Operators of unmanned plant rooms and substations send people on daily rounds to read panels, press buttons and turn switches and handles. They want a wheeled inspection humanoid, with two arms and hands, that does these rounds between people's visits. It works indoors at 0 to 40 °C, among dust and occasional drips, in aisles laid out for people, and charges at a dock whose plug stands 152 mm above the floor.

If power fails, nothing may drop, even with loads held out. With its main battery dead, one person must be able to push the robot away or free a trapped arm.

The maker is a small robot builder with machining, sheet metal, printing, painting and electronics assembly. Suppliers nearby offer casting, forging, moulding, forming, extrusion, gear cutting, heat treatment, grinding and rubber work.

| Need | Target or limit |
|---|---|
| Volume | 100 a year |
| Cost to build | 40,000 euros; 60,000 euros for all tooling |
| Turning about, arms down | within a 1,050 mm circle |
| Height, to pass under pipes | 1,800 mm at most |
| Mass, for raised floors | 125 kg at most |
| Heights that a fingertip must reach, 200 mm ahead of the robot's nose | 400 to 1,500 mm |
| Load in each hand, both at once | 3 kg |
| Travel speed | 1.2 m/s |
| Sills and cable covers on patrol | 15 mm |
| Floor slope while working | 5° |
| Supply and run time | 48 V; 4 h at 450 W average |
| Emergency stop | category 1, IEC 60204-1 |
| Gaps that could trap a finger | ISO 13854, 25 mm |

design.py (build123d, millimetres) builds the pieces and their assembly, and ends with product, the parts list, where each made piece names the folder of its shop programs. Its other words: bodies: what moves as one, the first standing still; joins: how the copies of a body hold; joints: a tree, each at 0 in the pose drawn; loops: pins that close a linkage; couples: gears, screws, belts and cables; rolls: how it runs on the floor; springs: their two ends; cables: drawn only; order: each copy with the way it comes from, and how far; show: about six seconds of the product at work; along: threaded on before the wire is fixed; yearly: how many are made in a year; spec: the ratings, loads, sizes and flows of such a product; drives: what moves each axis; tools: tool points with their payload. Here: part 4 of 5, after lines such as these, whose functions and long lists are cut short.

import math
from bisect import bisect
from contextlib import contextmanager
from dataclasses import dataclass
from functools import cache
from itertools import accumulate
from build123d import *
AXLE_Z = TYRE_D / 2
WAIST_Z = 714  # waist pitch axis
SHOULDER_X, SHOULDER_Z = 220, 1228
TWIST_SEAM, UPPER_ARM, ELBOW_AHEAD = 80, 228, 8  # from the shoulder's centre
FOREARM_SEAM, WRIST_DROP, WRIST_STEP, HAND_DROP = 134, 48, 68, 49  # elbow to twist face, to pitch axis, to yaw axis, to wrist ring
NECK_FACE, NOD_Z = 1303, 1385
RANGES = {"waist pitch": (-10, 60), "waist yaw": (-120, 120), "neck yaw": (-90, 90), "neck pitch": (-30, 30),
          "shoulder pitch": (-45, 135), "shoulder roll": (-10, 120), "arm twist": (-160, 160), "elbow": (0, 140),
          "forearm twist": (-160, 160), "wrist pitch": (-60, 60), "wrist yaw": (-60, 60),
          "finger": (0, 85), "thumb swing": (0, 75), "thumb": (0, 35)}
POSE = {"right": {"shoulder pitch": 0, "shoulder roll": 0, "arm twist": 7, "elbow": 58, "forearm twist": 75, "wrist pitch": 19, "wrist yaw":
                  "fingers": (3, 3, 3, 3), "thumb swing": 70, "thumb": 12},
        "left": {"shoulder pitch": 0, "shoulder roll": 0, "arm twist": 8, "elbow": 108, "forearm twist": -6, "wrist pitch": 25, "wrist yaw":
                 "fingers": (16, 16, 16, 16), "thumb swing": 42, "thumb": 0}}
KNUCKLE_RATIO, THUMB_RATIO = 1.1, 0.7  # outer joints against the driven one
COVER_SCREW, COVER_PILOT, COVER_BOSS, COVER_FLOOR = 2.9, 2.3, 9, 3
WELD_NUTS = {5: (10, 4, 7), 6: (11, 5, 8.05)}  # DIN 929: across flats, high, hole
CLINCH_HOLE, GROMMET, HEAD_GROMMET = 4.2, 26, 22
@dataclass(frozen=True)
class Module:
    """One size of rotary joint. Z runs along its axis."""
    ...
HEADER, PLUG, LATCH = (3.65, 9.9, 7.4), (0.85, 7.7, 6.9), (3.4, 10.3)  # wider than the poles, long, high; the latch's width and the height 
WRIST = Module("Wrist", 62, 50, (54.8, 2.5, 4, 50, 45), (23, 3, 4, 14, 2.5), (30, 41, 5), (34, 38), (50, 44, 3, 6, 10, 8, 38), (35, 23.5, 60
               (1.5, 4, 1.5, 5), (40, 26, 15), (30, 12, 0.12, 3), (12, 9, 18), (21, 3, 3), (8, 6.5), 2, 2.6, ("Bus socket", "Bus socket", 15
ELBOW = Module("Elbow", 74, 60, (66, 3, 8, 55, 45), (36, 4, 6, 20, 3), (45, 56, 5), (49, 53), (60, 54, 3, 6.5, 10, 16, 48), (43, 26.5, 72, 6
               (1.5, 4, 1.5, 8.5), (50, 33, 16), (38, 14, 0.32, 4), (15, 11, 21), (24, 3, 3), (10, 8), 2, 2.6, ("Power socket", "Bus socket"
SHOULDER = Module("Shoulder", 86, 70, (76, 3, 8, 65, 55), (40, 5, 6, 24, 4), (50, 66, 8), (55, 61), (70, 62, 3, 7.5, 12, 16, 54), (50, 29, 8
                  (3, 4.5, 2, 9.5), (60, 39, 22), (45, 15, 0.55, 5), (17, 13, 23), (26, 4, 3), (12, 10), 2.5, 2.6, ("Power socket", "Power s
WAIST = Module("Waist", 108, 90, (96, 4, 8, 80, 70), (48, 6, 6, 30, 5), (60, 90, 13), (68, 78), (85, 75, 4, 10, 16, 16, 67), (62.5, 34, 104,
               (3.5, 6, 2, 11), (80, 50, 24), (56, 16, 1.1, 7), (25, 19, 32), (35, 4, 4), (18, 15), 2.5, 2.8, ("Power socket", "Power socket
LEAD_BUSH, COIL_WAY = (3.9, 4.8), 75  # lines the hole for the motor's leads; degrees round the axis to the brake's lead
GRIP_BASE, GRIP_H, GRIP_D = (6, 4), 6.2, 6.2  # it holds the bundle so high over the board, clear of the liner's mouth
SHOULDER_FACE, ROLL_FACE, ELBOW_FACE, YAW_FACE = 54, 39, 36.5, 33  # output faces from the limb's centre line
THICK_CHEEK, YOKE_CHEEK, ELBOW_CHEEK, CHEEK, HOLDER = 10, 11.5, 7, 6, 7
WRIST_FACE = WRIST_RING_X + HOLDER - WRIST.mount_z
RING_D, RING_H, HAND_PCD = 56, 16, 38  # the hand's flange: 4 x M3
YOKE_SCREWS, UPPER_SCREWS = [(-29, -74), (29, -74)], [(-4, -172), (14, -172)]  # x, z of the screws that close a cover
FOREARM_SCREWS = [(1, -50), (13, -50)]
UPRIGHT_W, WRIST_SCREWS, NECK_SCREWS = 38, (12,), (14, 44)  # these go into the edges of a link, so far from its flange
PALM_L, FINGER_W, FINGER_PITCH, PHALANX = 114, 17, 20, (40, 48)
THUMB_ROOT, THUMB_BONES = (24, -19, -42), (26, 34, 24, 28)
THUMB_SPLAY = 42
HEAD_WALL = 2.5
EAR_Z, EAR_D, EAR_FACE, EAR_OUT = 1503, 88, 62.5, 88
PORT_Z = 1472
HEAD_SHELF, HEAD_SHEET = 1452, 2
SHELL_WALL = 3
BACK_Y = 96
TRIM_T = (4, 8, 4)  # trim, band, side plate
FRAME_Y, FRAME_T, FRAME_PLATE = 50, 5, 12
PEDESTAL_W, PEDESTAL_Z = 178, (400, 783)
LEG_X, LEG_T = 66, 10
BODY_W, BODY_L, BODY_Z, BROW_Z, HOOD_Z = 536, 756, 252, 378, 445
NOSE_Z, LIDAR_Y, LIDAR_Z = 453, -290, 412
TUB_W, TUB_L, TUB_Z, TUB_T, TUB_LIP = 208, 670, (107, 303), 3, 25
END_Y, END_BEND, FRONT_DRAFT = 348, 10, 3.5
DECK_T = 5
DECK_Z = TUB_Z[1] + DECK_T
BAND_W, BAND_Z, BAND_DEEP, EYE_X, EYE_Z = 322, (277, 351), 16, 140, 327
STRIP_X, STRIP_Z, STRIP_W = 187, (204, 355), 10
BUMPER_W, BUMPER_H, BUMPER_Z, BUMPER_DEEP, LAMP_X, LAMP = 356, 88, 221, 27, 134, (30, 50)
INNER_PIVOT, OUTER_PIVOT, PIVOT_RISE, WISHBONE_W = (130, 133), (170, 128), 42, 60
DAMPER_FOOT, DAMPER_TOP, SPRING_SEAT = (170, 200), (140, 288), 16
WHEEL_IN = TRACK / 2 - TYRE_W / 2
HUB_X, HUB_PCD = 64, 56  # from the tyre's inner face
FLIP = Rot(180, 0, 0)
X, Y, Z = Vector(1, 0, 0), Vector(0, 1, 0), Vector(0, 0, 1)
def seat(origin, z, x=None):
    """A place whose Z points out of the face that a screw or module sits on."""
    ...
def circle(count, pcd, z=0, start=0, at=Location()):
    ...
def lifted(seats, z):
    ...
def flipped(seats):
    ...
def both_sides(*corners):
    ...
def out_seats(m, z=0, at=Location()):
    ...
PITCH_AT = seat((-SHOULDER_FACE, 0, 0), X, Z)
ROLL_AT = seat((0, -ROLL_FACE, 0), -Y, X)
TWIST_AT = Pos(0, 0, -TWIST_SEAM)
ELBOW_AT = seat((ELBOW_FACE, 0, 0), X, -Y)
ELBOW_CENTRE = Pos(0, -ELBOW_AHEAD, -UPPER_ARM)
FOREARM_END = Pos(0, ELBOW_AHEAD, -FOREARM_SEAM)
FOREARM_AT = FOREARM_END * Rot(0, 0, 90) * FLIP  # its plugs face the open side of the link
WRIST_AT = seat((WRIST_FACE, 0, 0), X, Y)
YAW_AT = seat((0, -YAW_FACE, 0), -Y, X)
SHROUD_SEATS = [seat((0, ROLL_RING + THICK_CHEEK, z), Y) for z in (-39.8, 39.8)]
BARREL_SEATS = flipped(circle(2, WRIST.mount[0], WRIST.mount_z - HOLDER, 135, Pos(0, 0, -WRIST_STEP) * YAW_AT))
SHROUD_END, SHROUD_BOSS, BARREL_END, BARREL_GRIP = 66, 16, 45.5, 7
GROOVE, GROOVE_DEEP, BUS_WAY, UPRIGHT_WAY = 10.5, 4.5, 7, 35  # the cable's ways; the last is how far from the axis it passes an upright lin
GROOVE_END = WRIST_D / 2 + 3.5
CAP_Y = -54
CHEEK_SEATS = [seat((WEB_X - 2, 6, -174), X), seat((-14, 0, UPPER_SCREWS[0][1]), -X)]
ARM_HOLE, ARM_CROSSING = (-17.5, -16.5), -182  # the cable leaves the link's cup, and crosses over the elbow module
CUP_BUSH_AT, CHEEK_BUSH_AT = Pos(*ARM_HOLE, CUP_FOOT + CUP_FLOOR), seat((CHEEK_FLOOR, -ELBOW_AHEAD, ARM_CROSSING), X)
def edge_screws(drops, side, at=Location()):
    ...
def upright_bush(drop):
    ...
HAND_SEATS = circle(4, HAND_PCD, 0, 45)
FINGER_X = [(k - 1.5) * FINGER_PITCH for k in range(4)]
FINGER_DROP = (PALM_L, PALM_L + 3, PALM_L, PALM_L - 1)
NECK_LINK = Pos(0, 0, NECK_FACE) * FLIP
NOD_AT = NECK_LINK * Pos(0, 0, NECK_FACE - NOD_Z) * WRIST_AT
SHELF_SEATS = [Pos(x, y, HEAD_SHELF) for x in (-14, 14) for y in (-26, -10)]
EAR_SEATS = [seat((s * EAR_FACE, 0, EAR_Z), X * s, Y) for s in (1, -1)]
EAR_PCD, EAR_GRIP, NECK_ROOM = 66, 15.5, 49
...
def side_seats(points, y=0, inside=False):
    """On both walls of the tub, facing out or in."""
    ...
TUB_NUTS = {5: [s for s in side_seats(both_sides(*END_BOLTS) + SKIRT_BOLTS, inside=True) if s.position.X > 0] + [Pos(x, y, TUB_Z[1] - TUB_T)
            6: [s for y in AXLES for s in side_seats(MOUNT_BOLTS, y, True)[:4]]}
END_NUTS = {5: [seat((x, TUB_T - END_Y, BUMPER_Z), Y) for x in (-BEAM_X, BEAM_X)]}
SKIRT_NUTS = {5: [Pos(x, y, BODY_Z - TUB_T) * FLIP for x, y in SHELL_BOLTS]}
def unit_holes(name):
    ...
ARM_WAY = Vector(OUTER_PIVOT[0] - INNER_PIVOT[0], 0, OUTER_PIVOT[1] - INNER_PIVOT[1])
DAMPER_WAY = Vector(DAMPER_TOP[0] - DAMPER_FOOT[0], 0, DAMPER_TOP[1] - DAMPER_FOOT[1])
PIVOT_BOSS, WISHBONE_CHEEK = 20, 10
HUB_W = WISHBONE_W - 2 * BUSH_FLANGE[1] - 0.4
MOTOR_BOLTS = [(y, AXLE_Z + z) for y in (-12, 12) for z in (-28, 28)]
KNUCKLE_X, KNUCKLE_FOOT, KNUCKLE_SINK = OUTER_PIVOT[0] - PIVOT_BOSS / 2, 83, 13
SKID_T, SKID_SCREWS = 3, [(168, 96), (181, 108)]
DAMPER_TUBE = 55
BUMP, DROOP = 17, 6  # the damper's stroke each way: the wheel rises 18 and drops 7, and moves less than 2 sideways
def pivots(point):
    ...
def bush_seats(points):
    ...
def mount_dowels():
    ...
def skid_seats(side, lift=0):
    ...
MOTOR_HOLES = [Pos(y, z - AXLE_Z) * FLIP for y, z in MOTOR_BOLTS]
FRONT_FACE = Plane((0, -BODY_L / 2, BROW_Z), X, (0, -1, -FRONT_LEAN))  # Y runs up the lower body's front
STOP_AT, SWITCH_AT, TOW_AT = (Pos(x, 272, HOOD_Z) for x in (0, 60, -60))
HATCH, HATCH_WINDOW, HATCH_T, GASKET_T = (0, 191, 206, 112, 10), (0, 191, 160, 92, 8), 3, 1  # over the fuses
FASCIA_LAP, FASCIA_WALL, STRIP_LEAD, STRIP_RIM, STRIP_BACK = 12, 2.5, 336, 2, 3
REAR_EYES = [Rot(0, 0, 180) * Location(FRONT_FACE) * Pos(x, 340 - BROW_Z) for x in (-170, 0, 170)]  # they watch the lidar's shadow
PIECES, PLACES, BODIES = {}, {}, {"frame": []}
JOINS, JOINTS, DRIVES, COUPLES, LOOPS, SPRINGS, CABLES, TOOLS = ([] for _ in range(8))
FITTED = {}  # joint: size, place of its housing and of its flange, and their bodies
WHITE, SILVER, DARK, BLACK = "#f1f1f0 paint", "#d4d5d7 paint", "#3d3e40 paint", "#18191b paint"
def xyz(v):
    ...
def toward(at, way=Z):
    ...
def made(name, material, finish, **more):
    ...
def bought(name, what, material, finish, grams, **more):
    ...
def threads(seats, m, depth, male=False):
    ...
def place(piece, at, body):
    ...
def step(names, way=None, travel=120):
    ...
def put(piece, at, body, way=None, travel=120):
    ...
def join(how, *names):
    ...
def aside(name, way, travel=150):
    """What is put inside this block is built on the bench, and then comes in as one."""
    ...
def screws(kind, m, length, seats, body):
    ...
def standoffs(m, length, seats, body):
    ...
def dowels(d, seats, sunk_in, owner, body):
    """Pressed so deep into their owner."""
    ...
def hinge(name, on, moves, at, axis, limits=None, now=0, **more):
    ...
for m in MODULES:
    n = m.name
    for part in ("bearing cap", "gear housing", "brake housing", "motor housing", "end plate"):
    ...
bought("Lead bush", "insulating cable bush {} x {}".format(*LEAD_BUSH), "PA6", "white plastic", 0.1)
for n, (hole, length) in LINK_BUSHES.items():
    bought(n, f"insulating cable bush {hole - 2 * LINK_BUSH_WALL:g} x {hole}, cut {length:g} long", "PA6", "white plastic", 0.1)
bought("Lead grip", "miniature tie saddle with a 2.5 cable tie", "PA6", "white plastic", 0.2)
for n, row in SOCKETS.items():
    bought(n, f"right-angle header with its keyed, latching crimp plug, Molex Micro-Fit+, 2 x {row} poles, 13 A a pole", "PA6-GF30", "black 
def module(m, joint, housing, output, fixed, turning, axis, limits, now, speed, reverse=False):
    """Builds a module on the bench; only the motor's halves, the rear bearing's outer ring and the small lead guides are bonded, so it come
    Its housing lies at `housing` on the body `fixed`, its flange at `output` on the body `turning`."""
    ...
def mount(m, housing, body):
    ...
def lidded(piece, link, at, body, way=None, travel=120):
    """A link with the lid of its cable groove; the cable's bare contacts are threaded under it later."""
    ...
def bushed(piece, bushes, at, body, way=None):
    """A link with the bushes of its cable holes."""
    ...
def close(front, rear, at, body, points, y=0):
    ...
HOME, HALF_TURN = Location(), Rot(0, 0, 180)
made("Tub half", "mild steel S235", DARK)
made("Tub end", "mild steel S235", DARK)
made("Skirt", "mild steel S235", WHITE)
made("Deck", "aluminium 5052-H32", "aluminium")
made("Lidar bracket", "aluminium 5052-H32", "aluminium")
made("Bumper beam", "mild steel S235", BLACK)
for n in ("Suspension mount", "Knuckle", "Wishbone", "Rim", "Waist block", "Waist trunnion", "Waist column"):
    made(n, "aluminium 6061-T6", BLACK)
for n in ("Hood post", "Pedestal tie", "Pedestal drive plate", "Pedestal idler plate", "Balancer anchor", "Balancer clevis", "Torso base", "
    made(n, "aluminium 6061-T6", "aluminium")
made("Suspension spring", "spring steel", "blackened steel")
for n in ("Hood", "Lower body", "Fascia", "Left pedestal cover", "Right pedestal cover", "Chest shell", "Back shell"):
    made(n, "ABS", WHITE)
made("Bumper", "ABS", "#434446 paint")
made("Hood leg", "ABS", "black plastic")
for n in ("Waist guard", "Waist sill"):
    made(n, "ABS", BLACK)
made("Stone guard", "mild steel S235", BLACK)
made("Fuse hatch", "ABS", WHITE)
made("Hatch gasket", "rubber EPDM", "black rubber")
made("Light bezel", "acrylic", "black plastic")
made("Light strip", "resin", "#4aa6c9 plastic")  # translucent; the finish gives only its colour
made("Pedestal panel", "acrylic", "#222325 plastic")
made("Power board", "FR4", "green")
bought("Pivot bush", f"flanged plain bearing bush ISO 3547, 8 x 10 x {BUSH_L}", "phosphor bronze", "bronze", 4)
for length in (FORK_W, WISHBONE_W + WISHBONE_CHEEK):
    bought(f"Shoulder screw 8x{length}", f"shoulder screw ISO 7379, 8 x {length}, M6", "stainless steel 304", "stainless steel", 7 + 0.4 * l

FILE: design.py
PIECES["Lock nut M6"] = {"bought": "ISO7040 M6"}
for size, (_, high, _) in WELD_NUTS.items():
    bought(f"Weld nut M{size}", f"hexagon weld nut DIN 929 M{size}", "mild steel S235", "steel", round(0.6 * high, 1), threads=threads([Pos(0, 0, high)], size, high + 0.7))
for n, (hole, _) in DECK_WAYS.items():
    bought(n, f"rubber grommet for a {hole} hole in {DECK_T} sheet", "rubber EPDM", "black rubber", round(hole / 9))
bought("Deck seal", f"clip-on edge seal for {DECK_T} sheet with a hollow bulb of {DECK_GAP + DECK_SQUEEZE}, cut to length", "rubber EPDM", "black rubber", 130)
bought("Hood seal", "self-adhesive closed-cell sponge strip, 10 high, cut to length", "rubber EPDM", "white rubber", 20)
for n, grams in (("Balancer body", 380), ("Balancer rod", 110)):
    bought(n, f"gas traction spring {BALANCER_D} x 10, {BALANCER_FORCE} N, stroke {BALANCER_STROKE}, {BALANCER_L - BALANCER_SPARE} between bushed eyes when drawn in", "steel", "blackened steel", grams)
bought("Damper body", f"oil damper with spring seats and bump rubber, {DAMPER_WAY.length:.0f} between eyes, stroke {BUMP + DROOP}", "aluminium 6061-T6", "black anodised aluminium", 70)
bought("Damper rod", f"oil damper with spring seats and bump rubber, {DAMPER_WAY.length:.0f} between eyes, stroke {BUMP + DROOP}", "steel", "steel", 45)
bought("Wheel motor", "brushless hub motor 48 V 250 W, geared 25:1, with encoder and 24 V spring brake of 9 N m at the wheel", "aluminium A380", "dark grey paint", 2100, threads=threads(MOTOR_HOLES, 6, 12))
bought("Wheel hub", PIECES["Wheel motor"]["bought"], "steel", "steel", 500, threads=threads(circle(4, HUB_PCD, HUB_X, 45), 8, 9.5))
bought("Tyre", "foam-filled block-tread tyre 240 x 80 for a 150 rim", "rubber NR", "black rubber", 1350)
bought("Battery", "lithium iron phosphate pack 48 V 40 Ah, 80 A and 200 A for 10 s, with fuse, thermistor and a protection board with remote switch", "steel", "#2a4d8f paint", 17000,
       threads=threads(BATTERY_SEATS, 6, 12))
bought("Wheel controller", "two-channel brushless motor controller 48 V 2 x 20 A, CAN, with a quick-stop input; without supply its bridges are open", "aluminium 6063-T6", "black anodised aluminium", 420)
bought("Contactor", "two-pole DC contactor 80 V 100 A with mirror contact, coil 24 V 3 W", "PA6-GF30", "black plastic", 280)
bought("Charge relay", "two-pole DC relay 60 V 40 A with mirror contact, coil 24 V 2 W", "PA6-GF30", "black plastic", 70)
bought("Radio stop", "receiver of a hand-held radio emergency stop, two safe contacts, 24 V 1 W", "PA6", "#e8c020 plastic", 80)
bought("Converter", "DC-DC converter 48 V to 24 V 400 W", "aluminium 6063-T6", "aluminium", 480)
bought("Safety relay", "two-channel safety relay with instant and timed contacts, 24 V 3 W", "PA6", "#e8c020 plastic", 180)
bought("Lidar", "dome lidar 360 x 59 degrees, 24 V 6.5 W", "aluminium A380", "#17485c paint", 265, threads=threads([Pos(x, y) * FLIP for x, y in square(0, *LIDAR_HOLES)], 3, 7))
bought("Charge port", "five-pole charging socket 60 V 30 A", "PA6-GF30", "black plastic", 70)

bought("Range sensor", "ultrasonic range sensor with a 90 degree beam, 3 m, CAN, 24 V 0.3 W", "PBT-GF30", "black plastic", 12)
bought("Lamp", "oval LED lamp 24 V 2 W", "PC", "#2a2b2d plastic", 22)
bought("LED strip", "blue LED strip 5 x 140, 24 V 1 W", "FR4", "white plastic", 2)
bought("Stop button", "emergency stop switch 22 mm, two breaking contacts, 24 V 3 A", "PA6", "#c8201c plastic", 45, threads=threads([HOME], 22, 14, True))
bought("Main switch", "rotary on-off switch 22 mm, 60 V 3 A", "PA6", "black plastic", 40, threads=threads([HOME], 22, 14, True))
bought("Tow switch", "key switch 22 mm that stays set, one changeover and one breaking contact, 24 V 6 A", "PA6", "#2050c0 plastic", 45, threads=threads([HOME], 22, 14, True))
bought("Arm release switch", "selector switch 22 mm that springs back to off, two closing contacts each way, 24 V 6 A", "PA6", "#2050c0 plastic", 45, threads=threads([HOME], 22, 14, True))
bought("Rescue battery", "lithium iron phosphate standby pack 24 V 1.5 Ah, with charger, thermistor and protection board", "PA6", "#2a4d8f plastic", 420)
bought("Switch nut", "panel nut M22 x 1.5", "PA6", "black plastic", 3, threads=threads([Pos(0, 0, 5)], 22, 5))
PIECES["Idler outer ring"] = PIECES["Idler inner ring"] = {"bought": "BEARING 6805"}


def with_nuts(piece, at, nuts, way):
    """A piece of sheet steel, with its nuts welded on before it is coated."""
    with aside(f"{piece.lower()} {len(PLACES.get(piece, [])) + 1}", way):
        join("weld", sheet := put(piece, at, "frame"), *[put(f"Weld nut M{m}", at * s, "frame", toward(at * s), 8) for m, seats in nuts.items() for s in seats])
    return sheet


def button(piece, at, body):
    put(piece, at, body, toward(at), 60)
    put("Switch nut", at * Pos(0, 0, -SHELL_WALL - 5), body, -toward(at), 40)


def pin(at, body):
    """A shoulder screw and its nut through a fork; Z points to the head."""
    put(f"Shoulder screw 8x{FORK_W}", at * Pos(0, 0, FORK_W / 2), body, toward(at), 42)
    put("Lock nut M6", at * FLIP * Pos(0, 0, FORK_W / 2), body, -toward(at), 15)


join("weld", *[with_nuts("Tub half", turn, TUB_NUTS, toward(turn, X)) for turn in (HOME, HALF_TURN)])
for turn in (HOME, HALF_TURN):
    with_nuts("Tub end", turn, END_NUTS, toward(turn, -Y))
    screws("Button screw", 5, 12, [turn * s for s in lifted(side_seats([(-y, z) for y, z in END_BOLTS]), TUB_T)], "frame")
    put("Charge port", turn * CHARGE_AT, "frame", toward(turn, -Y), 40)
    screws("Cap screw", 3, 6, [turn * CHARGE_AT * s for s in lifted(CHARGE_HOLES, 3)], "frame")
    with_nuts("Skirt", turn, SKIRT_NUTS, toward(turn, X))
    screws("Button screw", 5, 12, [turn * s for s in lifted(side_seats(SKIRT_BOLTS)[:3], TUB_T)], "frame")

WHEELS = []
for axle, end in zip(AXLES, ("front", "rear")):
    for turn, side in ((HOME, "left"), (HALF_TURN, "right")):
        at, name = Pos(0, axle) * turn, f"{end} {side}"
        out, spot = toward(at, X), lambda point, y=0: (at * Pos(point[0], 0, point[1])).position + Y * y
        wheel = at * seat((WHEEL_IN, 0, AXLE_Z), X, Y)
        bushes = lambda owner, points, body: join("press", owner, *[put("Pivot bush", at * s, body, toward(at * s), 20) for s in bush_seats(points)])
        with aside(f"{name} mount", out):
            bushes(bracket := put("Suspension mount", at, "frame"), pivots(INNER_PIVOT), "frame")
            dowels(4, [at * s for s in mount_dowels()], 8, bracket, "frame")
        screws("Cap screw", 6, 20, [at * s for s in lifted(side_seats(MOUNT_BOLTS)[:4], MOUNT_T)], "frame")
        for level, inner in zip(("lower", "upper"), pivots(INNER_PIVOT)):
            arm, way = f"{name} {level} arm", toward(at, ARM_WAY.normalized())
            put("Wishbone", seat(spot(inner), way.cross(Y), way), arm, way, 60)
            put(f"Shoulder screw 8x{WISHBONE_W + WISHBONE_CHEEK}", seat(spot(inner, -WISHBONE_W / 2 - WISHBONE_CHEEK), -Y), arm, -Y, 82)
            hinge(f"{name} {level} arm", "frame", arm, spot(inner), toward(at, -Y), (-9.5, 25.5) if level == "lower" else (-11, 27))
        with aside(f"{name} knuckle", out):
            bushes(put("Knuckle", at, f"{name} knuckle"), pivots(OUTER_PIVOT), f"{name} knuckle")
            step(motor := [place("Wheel motor", wheel, f"{name} knuckle"), place("Wheel hub", wheel, f"{name} wheel")], out)
            screws("Cap screw", 6, 25, [at * seat((KNUCKLE_X + KNUCKLE_SINK, y, z), -X) for y, z in MOTOR_BOLTS], f"{name} knuckle")
            leading = math.copysign(1, axle * out.X)
            put("Stone guard", at * Pos(0, leading * (HUB_W + SKID_T) / 2), f"{name} knuckle", toward(at, Y * leading), 20)
            screws("Button screw", 5, 10, [at * s for s in skid_seats(leading, SKID_T)], f"{name} knuckle")
            PIECES["Button screw M5x10"]["finish"] = "zinc steel"
        for level, outer in zip(("lower", "upper"), pivots(OUTER_PIVOT)):
            put(f"Shoulder screw 8x{WISHBONE_W + WISHBONE_CHEEK}", seat(spot(outer, -WISHBONE_W / 2 - WISHBONE_CHEEK), -Y), f"{name} {level} arm", -Y, 82)
        strut = at * seat((DAMPER_FOOT[0], 0, DAMPER_FOOT[1]), DAMPER_WAY, Y.cross(DAMPER_WAY))
        with aside(f"{name} strut", toward(strut, X), 60):
            tube = put("Damper body", strut, f"{name} damper")
            coil = put("Suspension spring", strut * Pos(0, 0, SPRING_SEAT), "frame", toward(strut))
            rod = put("Damper rod", strut, f"{name} damper rod", toward(strut))
        for point, body in ((DAMPER_FOOT, f"{name} knuckle"), (DAMPER_TOP, "frame")):
            pin(seat(spot(point), -Y), body)
        hinge(f"{name} knuckle", f"{name} lower arm", f"{name} knuckle", spot(OUTER_PIVOT), Y, (-27, 27))
        hinge(f"{name} damper", f"{name} knuckle", f"{name} damper", spot(DAMPER_FOOT), Y, (-10, 10))
        JOINTS.append({"name": f"{name} damper rod", "type": "slide", "on": f"{name} damper", "moves": f"{name} damper rod", "at": xyz(strut * Pos(0, 0, DAMPER_TUBE - 10)), "axis": xyz(toward(strut)), "range": [-BUMP, DROOP]})
        LOOPS += [{"between": [f"{name} upper arm", f"{name} knuckle"], "at": xyz(spot(pivots(OUTER_PIVOT)[1])), "axis": [0, 1, 0]},
                  {"between": [f"{name} damper rod", "frame"], "at": xyz(spot(DAMPER_TOP)), "axis": [0, 1, 0]}]
        SPRINGS.append({"copy": coil, "from": [f"{name} damper", xyz(strut * Pos(0, 0, SPRING_SEAT))], "to": [f"{name} damper rod", xyz(strut * Pos(0, 0, DAMPER_WAY.length - SPRING_SEAT))]})
        with aside(f"{name} wheel", out):
            join("glue", put("Rim", wheel, f"{name} wheel"), tyre := put("Tyre", wheel, f"{name} wheel", -out))
        screws("Cap screw", 8, 14, circle(4, HUB_PCD, HUB_X + 6, 45, wheel), f"{name} wheel")
        hinge(f"{name} wheel", f"{name} knuckle", f"{name} wheel", wheel * Pos(0, 0, 50), X)
        DRIVES.append({"joint": f"{name} wheel", "by": motor, "rated": 15, "peak": 40, "speed": 660, "brake": True})
        WHEELS.append([f"{name} wheel", tyre])

put("Battery", Pos(0, BATTERY_Y, TUB_Z[0] + TUB_T), "frame", Z, 220)
screws("Button screw", 6, 12, [Pos(x, y, TUB_Z[0]) * FLIP for x, y in square(0, *BATTERY_HOLES)], "frame")
with aside("lower body", Z, 200):
    shell = put("Lower body", HOME, "frame")
    fascia = Location(FRONT_FACE) * Pos(0, 0, -SHELL_WALL - 0.1) * FLIP
    join("glue", shell, panel := put("Fascia", fascia, "frame", Y, 60))
screws("Button screw", 5, 12, [Pos(s * x, y, BODY_Z + SHELL_WALL) for x, y in SHELL_BOLTS for s in (1, -1)], "frame")
for turn in (HOME, HALF_TURN):
    ahead = toward(turn, -Y)
    beam = put("Bumper beam", turn * Pos(0, -END_Y - BEAM[0] / 2, BUMPER_Z), "frame", ahead)
    screws("Cap screw", 5, 12, [turn * seat((x, -END_Y - 2, BUMPER_Z), -Y) for x in (-BEAM_X, BEAM_X)], "frame")
    face = turn * seat((0, BUMPER_DEEP - SHELL_WALL - END_Y - BEAM[0] - 0.1, BUMPER_Z), -Y, X)
    join("glue", bumper := put("Bumper", face, "frame", ahead), beam)
    join("glue", bumper, *[put("Lamp", face * Pos(x, 0, BUMPER_DEEP + 0.1), "frame", ahead, 40) for x in (-LAMP_X, LAMP_X)])
for s in (1, -1):
    at = Location(FRONT_FACE) * Pos(s * STRIP_X, sum(STRIP_Z) / 2 - BROW_Z, 0.15)
    with aside(f"light strip {s}", -Y, 40):
        join("glue", lens := put("Light strip", at * Pos(0, 0, STRIP_BACK), "frame"), put("LED strip", at * Pos(0, 0, STRIP_BACK + 3), "frame", -toward(at), 20))
        join("glue", put("Light bezel", at, "frame", -toward(at), 20), lens, shell)

# ---------------------------------------------------------------- Deck, pedestal and waist
with aside("deck", Z, 200):
    join("clamp", put("Deck", HOME, "frame"), put("Deck seal", HOME, "frame", Z, 20))
    step([place(name, Pos(x, y, DECK_Z), "frame") for name, (_, places) in DECK_WAYS.items() for x, y in places], Z, 12)
    for name, unit in DECK_UNITS.items():
        for x, y in unit[3]:
            put(name, Pos(x, y, DECK_Z), "frame", Z)
            screws("Cap screw", 4, 8, [Pos(x, y, DECK_Z + EAR_T) * s for s in unit_holes(name)], "frame")
    standoffs(3, 10, [Pos(x, y, DECK_Z) for x, y in square(POWER_Y, *POWER_HOLES)], "frame")
    put("Power board", Pos(0, POWER_Y, DECK_Z + 10), "frame", Z)
    screws("Cap screw", 3, 6, [Pos(x, y, DECK_Z + 10 + Module.BOARD) for x, y in square(POWER_Y, *POWER_HOLES)], "frame")
    step([place("Hood post", Pos(x, y, DECK_Z), "frame") for x, y in HOOD_POSTS], Z, 30)
    screws("Cap screw", 5, 14, [Pos(x, y, TUB_Z[1]) * FLIP for x, y in HOOD_POSTS], "frame")
    with aside("lidar", Z):
        put("Lidar", Pos(0, LIDAR_Y, LIDAR_Z), "frame")
        step([place("Lidar bracket", Pos(0, LIDAR_Y) * turn, "frame") for turn in (HOME, HALF_TURN)], -Z, 20)
        screws("Cap screw", 3, 8, [Pos(x, y, LIDAR_Z - 2) * FLIP for x, y in square(LIDAR_Y, *LIDAR_HOLES)], "frame")
    screws("Cap screw", 4, 6, [Pos(x, y, DECK_Z + 2) for x, y in LIDAR_FEET], "frame")
    with aside("pedestal", Z):
        put("Waist block", HOME, "waist")
        with aside("waist pitch module", X):
            module(WAIST, "waist pitch", WAIST_PITCH_AT, WAIST_PITCH_AT, "waist", "frame", X, RANGES["waist pitch"], 0, 45, reverse=True)
        mount(WAIST, WAIST_PITCH_AT, "waist")
        trunnion = put("Waist trunnion", TRUNNION_AT, "waist", -X)
        screws("Cap screw", 5, 16, circle(4, TRUNNION_PCD, TRUNNION_GRIP, 45, TRUNNION_AT), "waist")
        idler = seat((-LEG_X, 0, WAIST_Z), -X)
        step(rings := [place("Idler outer ring", idler, "frame"), place("Idler inner ring", idler, "waist")], -X, 30)
        leg_screws = lambda s, points: screws("Cap screw", 6, 20, [seat((s * (LEG_X + LEG_T), y, z), X * s) for y, z in points], "frame")
        dowels(5, leg_dowels(1), 10, put("Pedestal drive plate", HOME, "frame", X), "frame")
        screws("Cap screw", 6, 16, out_seats(WAIST, LEG_T - 6, WAIST_PITCH_AT), "frame")
        put("Balancer anchor", HOME, "frame", -X, 30)
        leg_screws(1, ANCHOR_BOLTS)
        put("Balancer clevis", HOME, "frame", Z, 30)
        strut = seat((0, 0, ANCHOR_Z), Z, Y)
        step([place("Balancer body", strut, "balancer"), place("Balancer rod", strut, "balancer rod")], Y, 110)
        pin(seat((0, 0, ANCHOR_Z), -X), "frame")
        pin(seat((0, 0, WAIST_Z - CRANK), -X), "waist")
        screws("Cap screw", 6, 35, [Pos(x, 0, ANCHOR_BAR[0]) * FLIP for x in CLEVIS_SCREWS], "frame")
        step([place("Pedestal tie", seat((-LEG_X - TIE_SEAT, y, z), X), "frame") for y, z in LEG_TIES], -X, 30)
        leg_screws(1, LEG_TIES)
        hinge("balancer", "frame", "balancer", strut, X, (-18, 6))
        JOINTS.append({"name": "balancer rod", "type": "slide", "on": "balancer", "moves": "balancer rod", "at": xyz(strut * Pos(0, 0, 100)), "axis": [0, 0, 1], "range": [-BALANCER_SPARE, BALANCER_STROKE - BALANCER_SPARE]})
        LOOPS.append({"between": ["balancer rod", "waist"], "at": [0, 0, WAIST_Z - CRANK], "axis": [1, 0, 0]})
        join("press", put("Pedestal idler plate", HOME, "frame", -X), rings[0])
        join("press", trunnion, rings[1])
        leg_screws(-1, LEG_TIES + ANCHOR_BOLTS)
    screws("Cap screw", 6, 20, [Pos(s * (LEG_X + LEG_T / 2), y, TUB_Z[1]) * FLIP for s in (1, -1) for y in LEG_FOOT], "frame")
screws("Cap screw", 5, 14, [Pos(x, y, DECK_Z) for x, y in DECK_BOLTS], "frame")
for s in (1, -1):
    join("glue", panel, put("Range sensor", fascia * Pos(s * EYE_X, BROW_Z - EYE_Z, BAND_DEEP) * FLIP, "frame", -toward(fascia), 50))
join("glue", shell, *[put("Range sensor", at, "frame", toward(at), 50) for at in lifted(REAR_EYES, 0.1)])
put("Waist column", HOME, "waist", Z)
screws("Cap screw", 6, 16, lifted(COLUMN_SEATS, COLUMN_FLOOR), "waist")
with aside("waist yaw module", Z):
    module(WAIST, "waist yaw", WAIST_YAW_AT, WAIST_YAW_AT, "waist", "torso", Z, RANGES["waist yaw"], 0, 60)
mount(WAIST, WAIST_YAW_AT, "waist")
for turn in (HOME, HALF_TURN):
    put("Waist guard", turn, "waist", toward(turn, -Y))
    screws("Button screw", 4, 10, [turn * s for s in lifted(GUARD_SEATS, SHELL_WALL)], "waist")
for s in (1, -1):
    standoffs(4, 10, [seat((s * (LEG_X + LEG_T), y, z), X * s) for y, z in LEG_POSTS], "frame")
with aside("left cover", X, 180):
    join("glue", cover := put("Left pedestal cover", HOME, "frame"), put("Waist sill", HOME, "frame", Y, 40))
put("Right pedestal cover", HOME, "frame", -X)
screws("Button screw", 4, 10, [seat((s * PEDESTAL_W / 2, y, z), X * s) for s in (1, -1) for y, z in LEG_POSTS], "frame")
join("glue", put("Pedestal panel", Location(SLOPE_FACE) * Pos(0, 0, 0.1), "frame", SLOPE_FACE.z_dir, 40), cover)  # it only laps the other cover, so the two still part
with aside("hood", Z, 650):
    join("glue", hood := put("Hood", HOME, "frame"), put("Hood seal", HOME, "frame", Z, 60))
    join("glue", hood, *[put("Hood leg", Pos(x, y, DECK_Z) * turn, "frame", -Z, 80) for (x, y), turn in zip(both_sides(HOOD_LEG), (HOME, HALF_TURN))])
    for name, at in (("Stop button", STOP_AT), ("Main switch", SWITCH_AT), ("Tow switch", TOW_AT)):
        button(name, at, "frame")
put("Hatch gasket", Pos(0, 0, HOOD_Z), "frame", Z, 20)
put("Fuse hatch", Pos(0, 0, HOOD_Z + GASKET_T), "frame", Z, 20)
screws("Button screw", 5, 16, [Pos(x, y, HOOD_Z + GASKET_T + HATCH_T) for x, y in HOOD_POSTS], "frame")
screws("Tapping screw", COVER_SCREW, 19, [Pos(x, y, TUB_Z[1]) * FLIP for x, y in both_sides(HOOD_LEG)], "frame")

# ---------------------------------------------------------------- Torso, neck and head
for n in ("Neck link", "Head bracket", "Shoulder yoke", "Upper arm link", "Forearm link", "Wrist link", "Wrist cross link", "Hand link"):
    made(n, "aluminium 7075-T6", "aluminium")
made("Shoulder link", "aluminium 7075-T6", BLACK)
made("Wrist ring", "aluminium 6061-T6", BLACK)
for n in ("Head frame", "Camera bracket"):
    made(n, "aluminium 5052-H32", "aluminium")
for n in ("Face shell", "Skull shell"):
    made(n, "ABS", WHITE)
for n in ("Ear", "Visor bezel", "Shoulder shroud"):
    made(n, "ABS", BLACK)
for n in ("Upper arm front cover", "Forearm front cover", "Forearm rear cover", "Wrist front cover", "Wrist rear cover", "Wrist barrel"):
    made(n, "ABS", SILVER)
made("Shoulder cap", "resin", WHITE)
made("Groove lid", "ABS", "black plastic")
for n in ("Neck front sleeve", "Neck rear sleeve"):
    made(n, "resin", BLACK)
for n in ("Yoke front cover", "Yoke rear cover", "Upper arm rear cover", "Elbow drive cheek", "Elbow idle cheek"):
    made(n, "resin", SILVER)
made("Visor", "acrylic", "#5f6062 plastic")  # cast, smoked sheet that the depth camera looks through; the finish gives only its colour
made("Port ring", "aluminium 6061-T6", BLACK)
for n in ("Chest mount", "Air duct"):
    made(n, "ABS", "black plastic")
made("Chest panel", "ABS", "#58595b plastic")
made("Shoulder trim", "acrylic", "#d9915c plastic")
made("Shoulder band", "acrylic", "black plastic")
made("Shoulder side plate", "acrylic", "white plastic")
made("Hub board", "FR4", "green")
bought("Computer", "embedded computer 275 TOPS, 24 V 60 W, with heat sink and blower", "aluminium 6063-T6", "black anodised aluminium", 900,
       threads=threads([Pos(x, y) * FLIP for x, y in square(0, COMPUTER_HOLES)], 4, 8))
bought("Fan", "fan 60 x 15, 24 V 2 W", "PBT-GF30", "black plastic", 40)
bought("Depth camera", "passive stereo depth camera with inertial sensor and hub port, USB 5 V 2 W", "aluminium A380", "aluminium", 75, threads=threads(flipped(DEPTH_HOLES), 3, 6))
bought("Face camera", "colour camera with pinhole lens, microphones and two speaker outputs, USB 5 V 4 W", "aluminium A380", "black plastic", 40, threads=threads(flipped(LENS_HOLES), 3, 6))
PIECES["Clinch nut M3"] = {"bought": "CLINCH M3"}
bought("Head grommet", f"rubber grommet for a {HEAD_GROMMET} hole in {HEAD_SHEET} sheet", "rubber EPDM", "black rubber", 2)
bought("Speaker", "speaker 40 mm, 8 ohm 2 W", "steel", "black plastic", 20)

HUB_AT = seat((0, FRAME_Y + FRAME_T + 10, HUB_Z), Y, -X)


def frame_plate(piece, turn, pins, way):
    """With its dowels for the front and rear plates."""
    with aside(f"{piece.lower()} {len(PLACES.get(piece, [])) + 1}", way, 120):
        dowels(4, [turn * s for s in edge_seats(pins)], 8, put(piece, turn, "torso"), "torso")


frame_plate("Torso base", HOME, FRAME_DOWELS[:2], Z)
screws("Cap screw", 6, 25, out_seats(WAIST, FRAME_PLATE, WAIST_YAW_AT), "torso")
on_plate = lambda points, s, lift=0: [seat((x, s * (FRAME_Y + FRAME_T + lift), z), Y * s) for x, z in points]
with aside("rear plate", Y):
    put("Torso rear plate", Pos(0, FRAME_Y), "torso")
    step([place("Grommet", s, "torso") for s in on_plate(TORSO_WAYS, 1)], Y, 12)
    put("Computer", seat((0, FRAME_Y, COMPUTER_Z), -Y, X), "torso", -Y)
    screws("Button screw", 4, 12, on_plate(square(COMPUTER_Z, COMPUTER_HOLES), 1), "torso")
    standoffs(3, 10, on_plate(square(HUB_Z, *HUB_HOLES), 1), "torso")
    put("Hub board", HUB_AT, "torso", Y)
    screws("Cap screw", 3, 6, on_plate(square(HUB_Z, *HUB_HOLES), 1, 10 + Module.BOARD), "torso")
screws("Button screw", 5, 12, on_plate(FRAME_HOLES[:3], 1), "torso")
for piece, turn, pins, holes in (("Shoulder plate", HOME, FRAME_DOWELS[4:6], FRAME_HOLES[5:8]), ("Shoulder plate", HALF_TURN, FRAME_DOWELS[4:6], FRAME_HOLES[8:]),
                                 ("Neck plate", HOME, FRAME_DOWELS[2:4], FRAME_HOLES[3:5])):
    frame_plate(piece, turn, pins, -Y)
    screws("Button screw", 5, 12, on_plate(holes, 1), "torso")
put("Torso front plate", Pos(0, -FRAME_Y - FRAME_T), "torso", -Y)
screws("Button screw", 5, 12, on_plate(FRAME_HOLES, -1), "torso")
put("Fan", seat((0, -FRAME_Y - FRAME_T, FAN_Z), -Y, X), "torso", -Y)
screws("Cap screw", 4, 20, on_plate(square(FAN_Z, FAN_HOLES), -1, 15), "torso")
standoffs(4, BACK_Y - SHELL_WALL - FRAME_Y - FRAME_T, on_plate(FRAME_POSTS, 1), "torso")

NECK_AT, NECK_OUT = Pos(0, 0, NECK_FACE), NECK_LINK * FLIP * Rot(0, 0, -90)
with aside("neck yaw module", Z):
    module(WRIST, "neck yaw", NECK_AT * HALF_TURN, NECK_OUT, "torso", "neck", Z, RANGES["neck yaw"], 0, 120)
mount(WRIST, NECK_AT, "torso")
bushed("Neck link", upright_bush(NOD_Z - NECK_FACE), NECK_LINK, "neck", Z)
screws("Cap screw", 3, 12, out_seats(WRIST, CHEEK, NECK_OUT), "neck")
with aside("neck pitch module", X):
    module(WRIST, "neck pitch", NOD_AT * HALF_TURN, NOD_AT, "neck", "head", X, RANGES["neck pitch"], 0, 120)
mount(WRIST, NOD_AT, "neck")
lidded("Head bracket", "head", HOME, "head", X)
screws("Countersunk screw", 3, 12, out_seats(WRIST, CHEEK, NOD_AT), "head")
for name, s in (("Neck front sleeve", -1), ("Neck rear sleeve", 1)):
    put(name, HOME, "neck", Y * s, 60)
    screws("Button screw", 3, 8, lifted(edge_screws(NECK_SCREWS, -s, NECK_LINK), COVER_FLOOR), "neck")
with aside("head frame", Z):
    sheet = put("Head frame", HOME, "head")
    join("press", sheet, *[put("Clinch nut M3", s, "head", toward(s), 5) for ear in EAR_SEATS for s in flipped(circle(2, EAR_PCD, -HEAD_WALL - HEAD_SHEET, 0, ear))])
    put("Head grommet", HEAD_WAY, "head", Z, 10)
with aside("cameras", Z):
    put("Camera bracket", HOME, "head")
    for name, at, holes in (("Depth camera", DEPTH_AT, DEPTH_HOLES), ("Face camera", LENS_AT, LENS_HOLES)):
        put(name, at, "head", -Y)
        screws("Cap screw", 3, 6, [at * s for s in flipped(lifted(holes, -HEAD_SHEET))], "head")
screws("Cap screw", 4, 10, lifted(SHELF_SEATS, 2 * HEAD_SHEET), "head")
with aside("face", -Y):
    face = put("Face shell", HOME, "head")
    join("glue", put("Visor bezel", HOME, "head", -Y), face, visor := put("Visor", HOME, "head", -Y))
    join("glue", visor, put("Port ring", seat((0, -109.6, PORT_Z), -Y), "head", -Y, 20))
put("Skull shell", HOME, "head", Y)
for k, at in enumerate(EAR_SEATS):
    with aside(f"ear {k + 1}", toward(at)):
        join("glue", put("Ear", at, "head"), put("Speaker", at * Pos(0, 0, EAR_OUT - EAR_FACE - 6), "head", -toward(at), 40))
    screws("Cap screw", 3, 22, circle(2, EAR_PCD, EAR_GRIP, 0, at), "head")

with aside("chest", -Y):
    join("glue", put("Chest shell", HOME, "torso"), put("Chest panel", HOME, "torso", -Y, 30), put("Chest mount", HOME, "torso", Y), put("Air duct", HOME, "torso", Y))
screws("Tapping screw", COVER_SCREW, 19, [seat((x, -FRAME_Y, z), Y) for x, z in CHEST_SCREWS], "torso")

# ---------------------------------------------------------------- Arms and hands
HAND = "five-finger hand with six lead screw actuators and twelve joints, 24 V 2 A"
for n, grams in (("Right palm", 400), ("Left palm", 400), ("Finger root", 13), ("Finger tip", 9), ("Thumb swivel", 16), ("Thumb root", 16), ("Thumb middle", 11), ("Thumb tip", 9)):
    bought(n, HAND, "aluminium 6061-T6", "#e2e2e2 paint", grams, **({"threads": threads(HAND_SEATS, 3, 9)} if "palm" in n else {}))


def hand(side, s, at, pose):
    """s is 1 on the left and -1 on the right."""
    body = f"{side} hand"
    parts = [palm := place(f"{side.title()} palm", at, body)]

    def phalanx(piece, name, on, here, limits, angle):
        parts.append(place(piece, here := here * Rot(-angle, 0, 0), name))
        hinge(name, on, name, here, toward(here, -X), limits, angle)
        return here

    def linked(piece, name, on, drive, here, limits, angle, ratio):
        here = phalanx(piece, name, on, here, [v * ratio for v in limits], angle * ratio)
        COUPLES.append({"follows": name, "drive": drive, "ratio": ratio, "between": parts[:-3:-1], "unit": True})  # by a link inside the finger, not by gears
        return here

    for finger, x, drop, angle in zip(("index", "middle", "ring", "little"), FINGER_X, FINGER_DROP, pose["fingers"]):
        name = f"{side} {finger} finger"
        root = phalanx("Finger root", name, body, at * Pos(-s * x, 0, -drop), RANGES["finger"], angle)
        DRIVES.append({"joint": name, "by": [palm, parts[-1]], "rated": 0.8, "peak": 1, "speed": 260, "brake": False})
        linked("Finger tip", f"{name} tip", name, name, root * Pos(0, 0, -PHALANX[0]), RANGES["finger"], angle, KNUCKLE_RATIO)
    swing, thumb = f"{side} thumb swing", f"{side} thumb"
    swivel = at * Pos(s * THUMB_ROOT[0], *THUMB_ROOT[1:]) * Rot(0, 0, 90 + s * (90 - pose["thumb swing"]))
    parts.append(place("Thumb swivel", swivel, swing))
    hinge(swing, body, swing, swivel, toward(swivel, Z * -s), RANGES["thumb swing"], pose["thumb swing"])
    DRIVES.append({"joint": swing, "by": [palm, parts[-1]], "rated": 1, "peak": 1.3, "speed": 130, "brake": False})
    here = phalanx("Thumb root", thumb, swing, swivel * Pos(-THUMB_BONES[0], 0, 0) * Rot(0, THUMB_SPLAY, 90), RANGES["thumb"], pose["thumb"])
    DRIVES.append({"joint": thumb, "by": parts[-2:], "rated": 1.2, "peak": 1.5, "speed": 70, "brake": False})
    here = linked("Thumb middle", f"{thumb} middle", thumb, thumb, here * Pos(0, 0, -THUMB_BONES[1]), RANGES["thumb"], pose["thumb"], THUMB_RATIO)
    linked("Thumb tip", f"{thumb} tip", f"{thumb} middle", thumb, here * Pos(0, 0, -THUMB_BONES[2]), RANGES["thumb"], pose["thumb"], THUMB_RATIO)
    step(parts)
    TOOLS.append({"on": palm, "at": xyz(at * Pos(0, -35, -80)), "payload_kg": 3})


def arm_frames(s, pose):
    """The place of each link. Angles count forward for pitch and elbow, outward for roll and twists, toward the palm and the thumb for the wrist."""
    f = {"centre": Pos(s * SHOULDER_X, 0, SHOULDER_Z) * Rot(-pose["shoulder pitch"], 0, 0)}
    f["shoulder"] = f["centre"] * Rot(0, 90 - 90 * s, 0)
    f["yoke"] = f["centre"] * Rot(0, -s * pose["shoulder roll"], 0)
    f["upper arm"] = f["yoke"] * Rot(0, 0, s * pose["arm twist"])
    f["forearm"] = f["upper arm"] * ELBOW_CENTRE * Rot(-pose["elbow"], 0, 0)
    f["wrist"] = f["forearm"] * FOREARM_END * Rot(0, 0, s * (pose["forearm twist"] - 90))
    f["wrist cross"] = f["wrist"] * Pos(0, 0, -WRIST_DROP) * Rot(-pose["wrist pitch"], 0, 0)
    f["hand"] = f["wrist cross"] * Pos(0, 0, -WRIST_STEP) * Rot(0, -s * pose["wrist yaw"], 0)
    return f

for side, s, turn in (("left", 1, HOME), ("right", -1, HALF_TURN)):
    pose, out = POSE[side], X * s
    f = arm_frames(s, pose)
    b = {link: f"{side} {link}" for link in f} | {"torso": "torso"}
    # joint: size, place of the housing and of the flange, their bodies, axis, speed
    joints = {
        "shoulder pitch": (SHOULDER, turn * PITCH_HOLDER * turn, f["shoulder"] * PITCH_AT, "torso", "shoulder", -X, 120),
        "shoulder roll": (SHOULDER, f["shoulder"] * ROLL_AT, f["yoke"] * ROLL_AT, "shoulder", "yoke", toward(f["yoke"], Y * -s), 120),
        "arm twist": (ELBOW, f["upper arm"] * TWIST_AT, f["yoke"] * TWIST_AT, "upper arm", "yoke", toward(f["yoke"], Z * s), 150),
        "elbow": (ELBOW, f["forearm"] * ELBOW_AT * HALF_TURN, f["upper arm"] * ELBOW_CENTRE * ELBOW_AT, "forearm", "upper arm", toward(f["forearm"], -X), 150),
        "forearm twist": (WRIST, f["forearm"] * FOREARM_AT, f["wrist"] * FLIP * Rot(0, 0, -90), "forearm", "wrist", toward(f["wrist"], Z * s), 180),
        "wrist pitch": (WRIST, f["wrist"] * Pos(0, 0, -WRIST_DROP) * WRIST_AT * HALF_TURN, f["wrist cross"] * WRIST_AT, "wrist", "wrist cross", toward(f["wrist"], -X), 180),
        "wrist yaw": (WRIST, f["wrist cross"] * Pos(0, 0, -WRIST_STEP) * YAW_AT * HALF_TURN, f["hand"] * YAW_AT, "wrist cross", "hand", toward(f["hand"], Y * -s), 180)}

    def drive(joint):
        m, housing, output, fixed, turning, axis, speed = joints[joint]
        with aside(f"{side} {joint} module", toward(housing), 110):
            module(m, f"{side} {joint}", housing, output, b[fixed], b[turning], axis, RANGES[joint], pose[joint], speed, joint in ("arm twist", "elbow"))
        mount(m, housing, b[fixed])

    def flange(joint, kind, length, z):
        m, _, output, _, turning = joints[joint][:5]
        screws(kind, m.out[1], length, out_seats(m, z, output), b[turning])

    drive("shoulder pitch")
    posts = [turn * seat((HOLDER_X, y, z), X) for y, z in TRIM_POSTS]
    standoffs(4, TRIM_SPACER, posts, "torso")
    for k, name in enumerate(("Shoulder trim", "Shoulder band", "Shoulder side plate")):
        put(name, turn * Pos(HOLDER_X + TRIM_SPACER + sum(TRIM_T[:k]), 0, 0), "torso", out, 40)
    screws("Button screw", 4, 25, lifted(posts, TRIM_SPACER + sum(TRIM_T)), "torso")
    lidded("Shoulder link", "shoulder", f["shoulder"], b["shoulder"], out)
    flange("shoulder pitch", "Cap screw", 14, THICK_CHEEK - 5)
    drive("shoulder roll")
    with aside(f"{side} arm", toward(f["yoke"], -Y)):
        bushed("Upper arm link", {"Cup bush": CUP_BUSH_AT, "Cheek bush": CHEEK_BUSH_AT}, f["upper arm"], b["upper arm"])
        drive("arm twist")
        lidded("Shoulder yoke", "yoke", f["yoke"], b["yoke"], toward(f["yoke"]))
        flange("arm twist", "Cap screw", 14, THICK_CHEEK - 4)
        close("Upper arm front cover", "Upper arm rear cover", f["upper arm"], b["upper arm"], UPPER_SCREWS)
        with aside(f"{side} forearm", toward(f["forearm"], -X), 110):
            put("Forearm link", f["forearm"], b["forearm"])
            drive("elbow")
            drive("forearm twist")
            close("Forearm front cover", "Forearm rear cover", f["forearm"], b["forearm"], FOREARM_SCREWS, ELBOW_AHEAD)
            bushed("Wrist link", upright_bush(WRIST_DROP), f["wrist"], b["wrist"], toward(f["wrist"], -Z))
            flange("forearm twist", "Cap screw", 12, CHEEK)
            drive("wrist pitch")
            for name, way in (("Wrist front cover", -1), ("Wrist rear cover", 1)):
                put(name, f["wrist"], b["wrist"], toward(f["wrist"], Y * way), 60)
                screws("Button screw", 3, 8, lifted(edge_screws(WRIST_SCREWS, way, f["wrist"]), COVER_FLOOR), b["wrist"])
            with aside(f"{side} wrist", toward(f["wrist"], X), 80):
                lidded("Wrist cross link", "wrist cross", f["wrist cross"], b["wrist cross"])
                drive("wrist yaw")
                put("Wrist barrel", f["wrist cross"], b["wrist cross"], toward(f["wrist cross"], Y))
                screws("Cap screw", 2.5, 12, [f["wrist cross"] * p for p in lifted(BARREL_SEATS, BARREL_GRIP)], b["wrist cross"])
            flange("wrist pitch", "Countersunk screw", 12, CHEEK)
            with aside(f"{side} hand", toward(f["hand"], -Y), 80):
                ring_at = f["hand"] * Pos(0, 0, -HAND_DROP)
                hand(side, s, ring_at * Pos(0, 0, -RING_H), pose)
                put("Wrist ring", ring_at, b["hand"], toward(ring_at), 40)
                lidded("Hand link", "hand", f["hand"], b["hand"], toward(ring_at), 40)
                screws("Cap screw", 3, 30, [ring_at * p for p in lifted(HAND_SEATS, CHEEK)], b["hand"])
            flange("wrist yaw", "Countersunk screw", 12, CHEEK)
        flange("elbow", "Countersunk screw", 14, ELBOW_CHEEK)
        for name, at, length in zip(("Elbow drive cheek", "Elbow idle cheek"), CHEEK_SEATS, (8, 6)):
            put(name, f["upper arm"], b["upper arm"], toward(f["upper arm"] * at), 50)
            screws("Button screw", 3, length, lifted([f["upper arm"] * at], COVER_FLOOR), b["upper arm"])
    flange("shoulder roll", "Cap screw", 16, YOKE_CHEEK - 5)
    put("Shoulder shroud", f["shoulder"], b["shoulder"], toward(f["shoulder"], Y))
    screws("Cap screw", 3, 22, [f["shoulder"] * p for p in lifted(SHROUD_SEATS, SHROUD_BOSS)], b["shoulder"])
    close("Yoke front cover", "Yoke rear cover", f["yoke"], b["yoke"], YOKE_SCREWS)
    join("glue", put("Shoulder cap", f["yoke"] * seat((0, CAP_Y - 0.05, 0), -Y), b["yoke"], toward(f["yoke"], -Y), 30), f"Yoke front cover-{len(PLACES['Yoke front cover'])}")

with aside("back", Y):
    put("Back shell", HOME, "torso")
    button("Stop button", BACK_STOP_AT, "torso")
    button("Arm release switch", ARM_RELEASE_AT, "torso")
screws("Button screw", 4, 10, [seat((x, BACK_Y, z), Y) for x, z in FRAME_POSTS], "torso")


# ================================================================ Cables
RED_LEAD, ORANGE, YELLOW, GREY = "#c0281e plastic", "#e07018 plastic", "#e8c020 plastic", "#707070 plastic"
PLUG_PITCH, HEAVY_PITCH, STUD_PITCH = 2.5, 7.2, 16  # JST XH, XT60, bolt terminals
CORES = {0.75: 1.7, 1.3: 2, 2.5: 2.7, 4: 3.4, 6: 4.2, 16: 7}  # fine-stranded wire in FEP, 200 C: mm2, outside
SIGNAL_LEAD = 2.4  # 24 V in 0.5 mm2, the CAN pair and the halt line
# The two bundles that run from module to module: each lead's diameter, finish and place. The thin one lies flat in a groove.
THIN_BUS = [(SIGNAL_LEAD, GREY, (0, 0.25)), (CORES[0.75], RED_LEAD, (-1.85, -0.65)), (CORES[0.75], "black rubber", (1.85, -0.65))]
THICK_BUS = [(SIGNAL_LEAD, GREY, (0, 1.55)), *((CORES[1.3], finish, (s * x, y)) for s, finish in ((-1, RED_LEAD), (1, "black rubber")) for x, y in ((1.8, 0.2), (1.05, -1.7)))]


def on(body, at, *points):
    return [(body, (at * Pos(*p)).position) for p in points]


def cable(d, *runs, finish="black rubber"):
    """Straight runs from corner to corner, joined by bends of three diameters where there is room."""
    bodies, points = zip(*(c for run in runs for c in run))
    legs = [b - a for a, b in zip(points, points[1:])]
    want = [0, *(3.1 * d * math.tan(math.radians(a.get_angle(b)) / 2) for a, b in zip(legs, legs[1:])), 0]
    room = [min(1, 0.98 * leg.length / max(a + b, 1e-6)) for leg, a, b in zip(legs, want, want[1:])]
    through = [[bodies[0], xyz(points[0]), xyz(legs[0].normalized())]]
    for k in range(1, len(legs)):
        reach, before, after = want[k] * min(room[k - 1:k + 1]), legs[k - 1].normalized(), legs[k].normalized()
        through += [[bodies[k], xyz(points[k] + way * t), xyz(way)] for way, t in ((before, -reach), (after, reach))[:1 + (reach > 0.2)]]
    CABLES.append({"d": d, "finish": finish, "through": through + [[bodies[-1], xyz(points[-1]), xyz(legs[-1].normalized())]]})


def shifts(points, first):
    """How far from each corner of a way a lead lies that keeps its place beside it."""
    ways, apart = [(b - a).normalized() for a, b in zip(points, points[1:])], [first]
    for before, after in zip(ways, ways[1:] + ways[-1:]):
        apart.append(apart[-1] - before * (apart[-1].dot(before + after) / before.dot(before + after)))
    return apart


def strand(d, runs, beside, finish, start=None):
    """A lead beside the way. beside: its place at the start, given the first run's plane."""
    bodies, points = zip(*(c for run in runs for c in run))
    apart = shifts(points, beside(Plane((0, 0, 0), z_dir=points[1] - points[0])))
    cable(d, [(body, point + shift) for body, point, shift in zip(bodies, points, [apart[0] if start is None else start, *apart[1:]])], finish=finish)


def twin(d, *runs, plus=None, pitch=PLUG_PITCH, finishes=(RED_LEAD, "black rubber")):
    """Two leads side by side. If they start at a plug, plus points along its row to the red lead's pin."""
    for s, finish in zip((1, -1), finishes):
        strand(d, runs, lambda plane: (plane.x_dir if plus is None else plus) * (0.55 * s * d), finish, None if plus is None else plus * (s * pitch / 2))


def bus(leads, first, *runs, row=None):
    """A bundle. row: the way in which it lies flat at the end of its first run."""
    points = [point for _, point in first[::-1]]
    section = Plane(seat((0, 0, 0), points[1] - points[0], row))
    for d, finish, spot in leads:
        strand(d, (first, *runs), lambda _: shifts(points, section.from_local_coords(spot))[-1], finish)


def centre_lead(joint, y=0):
    """From a module's first plug through the grip and the lined centre tube to the mouth of its flange."""
    m, housing, _, fixed, turning = FITTED[joint]
    x, z, turn = m.sockets[2], HEADER[2] / 2, m.grip_y + 9.25
    return (on(fixed, housing * m.board_face, (x, m.sockets[3] + PLUG[1], z), (x, turn, z), (0, turn, GRIP_H), (0, y, GRIP_H), (0, y, 0.5), (0, y, -10))
            + on(turning, housing, (0, -y, m.spline_z)))


def outer_lead(joint, reach):
    """From a module's second plug, straight on to so far past the axis."""
    m, housing, _, fixed, _ = FITTED[joint]
    return on(fixed, housing * m.board_face, *((-m.sockets[2], y, HEADER[2] / 2) for y in (m.sockets[3] + PLUG[1], reach)))


def back(run):
    return run[::-1]


# Inside each module: motor phases and brake coil
for m, housing, _, fixed, _ in FITTED.values():
    cable(2.4, on(fixed, housing, (0, m.lead_r, m.stator_end), (0, m.lead_r, m.board_z)), finish=RED_LEAD)
    flute, channel = m.brake[0] / 2 - 0.65, m.motor_z - m.CHANNEL / 2
    cable(1, on(fixed, housing * Rot(0, 0, COIL_WAY), (flute, 0, m.motor_z + 6), (flute, 0, m.motor_z + 0.2), (flute, 0, channel), (m.wall / 2, 0, channel),
                (m.wall / 2, 0, m.winding_z - 1), (m.wall / 2, 0, m.board_z)), finish="#2050c0 plastic")

# Where the plugs stand on the two large boards
HUB_PLUGS = {"supply": (-28, -27), "bus": (2, -36), "stop": (2, -24), "waist": (28, -33), "waist signal": (48, -22), "left arm": (-47.5, 0), "right arm": (47.5, 0),
             "left signal": (-48, 20), "right signal": (48, 20), "neck": (0, 35), "computer": (-24, 35), "fan": (24, 36), "release": (11, -14)}
POWER_PLUGS = {"battery": (0, 52), "charge front": (-52, 52), "charge rear": (52, 52), "switch": (28, 55), "lamps rear": (-28, 55), "tow": (-72, 38), "rescue battery": (-72, -13),
               "converter in": (-72, 20), "converter out": (-72, -28), "to contactors": (-72, 2), "from contactors": (72, -6), "relay": (72, 24),
               "right wheels": (-52, -52), "left wheels": (52, -52), "trunk": (-18, -53), "trunk signals": (-3, -34), "waist": (20, -52), "waist signal": (34, -54),
               "wheel signals": (72, -30), "lamps front": (36, -12), "lidar": (-48, -14)}
HUB_FACE, POWER_FACE = HUB_AT * Pos(0, 0, Module.BOARD), Pos(0, POWER_Y, DECK_Z + 10 + Module.BOARD)


def hub(name, rise=14, shift=0):
    x, y = HUB_PLUGS[name]
    return on("torso", HUB_FACE, *((x + shift, y, z) for z in (0, rise)))


def power(name, rise=30, shift=0):
    x, y = POWER_PLUGS[name]
    return on("frame", POWER_FACE, *((x + shift, y, z) for z in (0, rise)))


def frame(*points):
    return on("frame", HOME, *points)


def torso(*points):
    return on("torso", HOME, *points)


def unit_top(name, k=0, x=0, y=0, rise=20):
    """Down onto the terminals of a unit on the deck."""
    (u, v), h = DECK_UNITS[name][3][k], DECK_Z + DECK_UNITS[name][2]
    return frame((u + x, v + y, h + rise), (u + x, v + y, h))


def over_upright(drop, y=0):
    """Through an upright link, and over the rim of the board behind it."""
    return [(0, y, UPRIGHT_WAY - drop), (-24, y, UPRIGHT_WAY - drop), (-33, 12, 26 - drop)]


UNDER_LID, UNDER_SHOULDER_LID = ((deep + Module.SPIGOT) / 2 for deep in (GROOVE_DEEP, BUS_WAY))
for side, s in (("left", 1), ("right", -1)):
    f = arm_frames(s, POSE[side])
    link = lambda name, *points: on(f"{side} {name}", f[name], *points)
    j = lambda name: f"{side} {name}"
    under_ring, in_yoke, in_cheek = UNDER_SHOULDER_LID - SHOULDER_FACE, -ROLL_FACE - UNDER_SHOULDER_LID, ELBOW_FACE + ELBOW_CHEEK - 2.8
    in_cross, in_hand, in_forearm = WRIST_FACE + UNDER_LID, -YAW_FACE - UNDER_LID, -21.5
    bus(THICK_BUS, hub(f"{side} arm"), torso((s * 73, 80.6, HUB_Z + 8), (s * 73, 36, HUB_Z + 12)), back(outer_lead(j("shoulder pitch"), 36)))
    bus(THICK_BUS, centre_lead(j("shoulder pitch")), link("shoulder", (under_ring, 0, 0), (under_ring, 32, 0), (under_ring, 38, 0), (-38.7, 44.5, 0), (-34, 48.7, -20)),
        back(outer_lead(j("shoulder roll"), 20)), row=toward(f["shoulder"]))
    bus(THICK_BUS, centre_lead(j("shoulder roll")), link("yoke", (0, in_yoke, 0), (0, in_yoke, -47), (0, -37, -52), (0, 0, -52)), back(centre_lead(j("arm twist"))), row=toward(f["yoke"], X))
    bus(THIN_BUS, outer_lead(j("arm twist"), -ARM_HOLE[1]), link("upper arm", (*ARM_HOLE, ARM_CROSSING), (20, -ELBOW_AHEAD, ARM_CROSSING), (in_cheek, -ELBOW_AHEAD, ARM_CROSSING + 0.5),
                                                             (in_cheek, -ELBOW_AHEAD, -UPPER_ARM)), back(centre_lead(j("elbow"))), row=toward(f["upper arm"]))
    bus(THIN_BUS, outer_lead(j("elbow"), 22) + link("forearm", (-39, ELBOW_AHEAD, -33), (in_forearm, ELBOW_AHEAD, -33), (in_forearm, ELBOW_AHEAD, -52)),
        link("forearm", (-24, ELBOW_AHEAD, -59)), back(outer_lead(j("forearm twist"), 23)), row=toward(f["forearm"], Y))
    bus(THIN_BUS, centre_lead(j("forearm twist")), link("wrist", *over_upright(WRIST_DROP)), back(outer_lead(j("wrist pitch"), 22)), row=toward(f["wrist"], Y))
    bus(THIN_BUS, centre_lead(j("wrist pitch")), link("wrist cross", (in_cross, 0, 0), (in_cross, 0, 4 - GROOVE_END), (in_cross, 0, -GROOVE_END), (28, 0, -GROOVE_END - 1), (31, 25.5, -39),
                                                    (30, 25.5, -50), (22, 25.5, -50.5), (22, 36.2, -50)), back(outer_lead(j("wrist yaw"), 21)), row=toward(f["wrist cross"], Y))
    bus(THIN_BUS, centre_lead(j("wrist yaw")), link("hand", (0, in_hand, 0), (0, in_hand, 4 - GROOVE_END), (0, in_hand, -GROOVE_END), (0, 0, -GROOVE_END - 1), (0, 0, -HAND_DROP - RING_H + 2.5)),
        row=toward(f["hand"], X))

# Neck and head; the cameras' USB lead shares the yaw module's tube with the bus
neck = lambda *points: on("neck", NECK_LINK, *points)
head = lambda *points: on("head", HOME, *points)
NECK_DROP, UNDER_NECK, USB_Y = NECK_FACE - NOD_Z, 1218, 1.4
NECK_WAY = NECK_DROP + UPRIGHT_WAY
bus(THIN_BUS, hub("neck", 12), torso((0, 78, UNDER_NECK), (15, 40, UNDER_NECK)), back(outer_lead("neck yaw", 26)))
bus(THIN_BUS, centre_lead("neck yaw", 0.75), neck(*over_upright(-NECK_DROP, -0.75)), back(outer_lead("neck pitch", 22)), row=-X)
cable(2.5, torso((-20, -10, COMPUTER_Z + 55), (-20, -10, 1200), (0, -USB_Y, UNDER_NECK), (0, -USB_Y, 1262)),
      neck((0, USB_Y, -8), (0, 2, NECK_WAY + 2), (-31, 2, NECK_WAY + 2), (-41.5, 5, NECK_DROP + 22), (-41.5, 5, NECK_DROP + 5), (-41.5, 0, NECK_DROP), (-10, 0, NECK_DROP)),
      head(*((WRIST_FACE + UNDER_LID, 0, NOD_Z + z) for z in (0, GROOVE_END - 4, GROOVE_END - 1)), (24, 4, NOD_Z + 48), (19, 14, HEAD_SHELF - 10), (19, 14, DEPTH_Z), (0, -25, DEPTH_Z),
           (0, CAMERA_Y, DEPTH_Z)), finish=GREY)
cable(2.5, head((-3, CAMERA_Y, DEPTH_Z), (-3, -28, DEPTH_Z), (0, -28, PORT_Z + 7), (0, CAMERA_Y, PORT_Z + 7)), finish=GREY)
for s, ear in zip((1, -1), EAR_SEATS):
    twin(1, head((2 * s, CAMERA_Y, PORT_Z + 2), (2 * s, -34, PORT_Z + 2), (40 * s, 0, EAR_Z + 20)), on("head", ear, (0, 20 * s, -8), (0, 20 * s, 6.5), (0, 12 * s, 8)))

# Torso
cable(3, hub("computer", 12), torso((24, 78, UNDER_NECK), (24, 20, UNDER_NECK), (24, 20, COMPUTER_Z + 55)))
twin(1, hub("fan", 10), torso((-28, 76, 1210), (-28, -30, 1210), (-62, -40, 1170), (-62, -44, 1060), (-20, -44, FAN_Z + 18), (-8, -55, FAN_Z + 8)), plus=X)
twin(2, hub("stop", 10), on("torso", BACK_STOP_AT, (0, -24, -20), (0, -10, -20)), finishes=(YELLOW, YELLOW))
cable(4, hub("release", 18), torso((-35, 86, HUB_Z - 30), (-35, 76, FAN_Z)), on("torso", ARM_RELEASE_AT, (-35, 0, -20), (-10, 0, -20)), finish=GREY)

# Pedestal and waist. The trunk's two cores, its signal cable (the three 24 V rails, CAN, the halt line and the upper stop button) and the network line pass the trunnion
# and the yaw module. Each waist module has a feed of its own.
waist = lambda *points: on("waist", HOME, *points)
COVER_GAP = LEG_X + LEG_T + 5
to_hub = lambda x, name, shift=0: torso((x, 0, FAN_Z), (x, 82, FAN_Z), (1.3 * x, 82, 1096)) + back(hub(name, 16, shift))
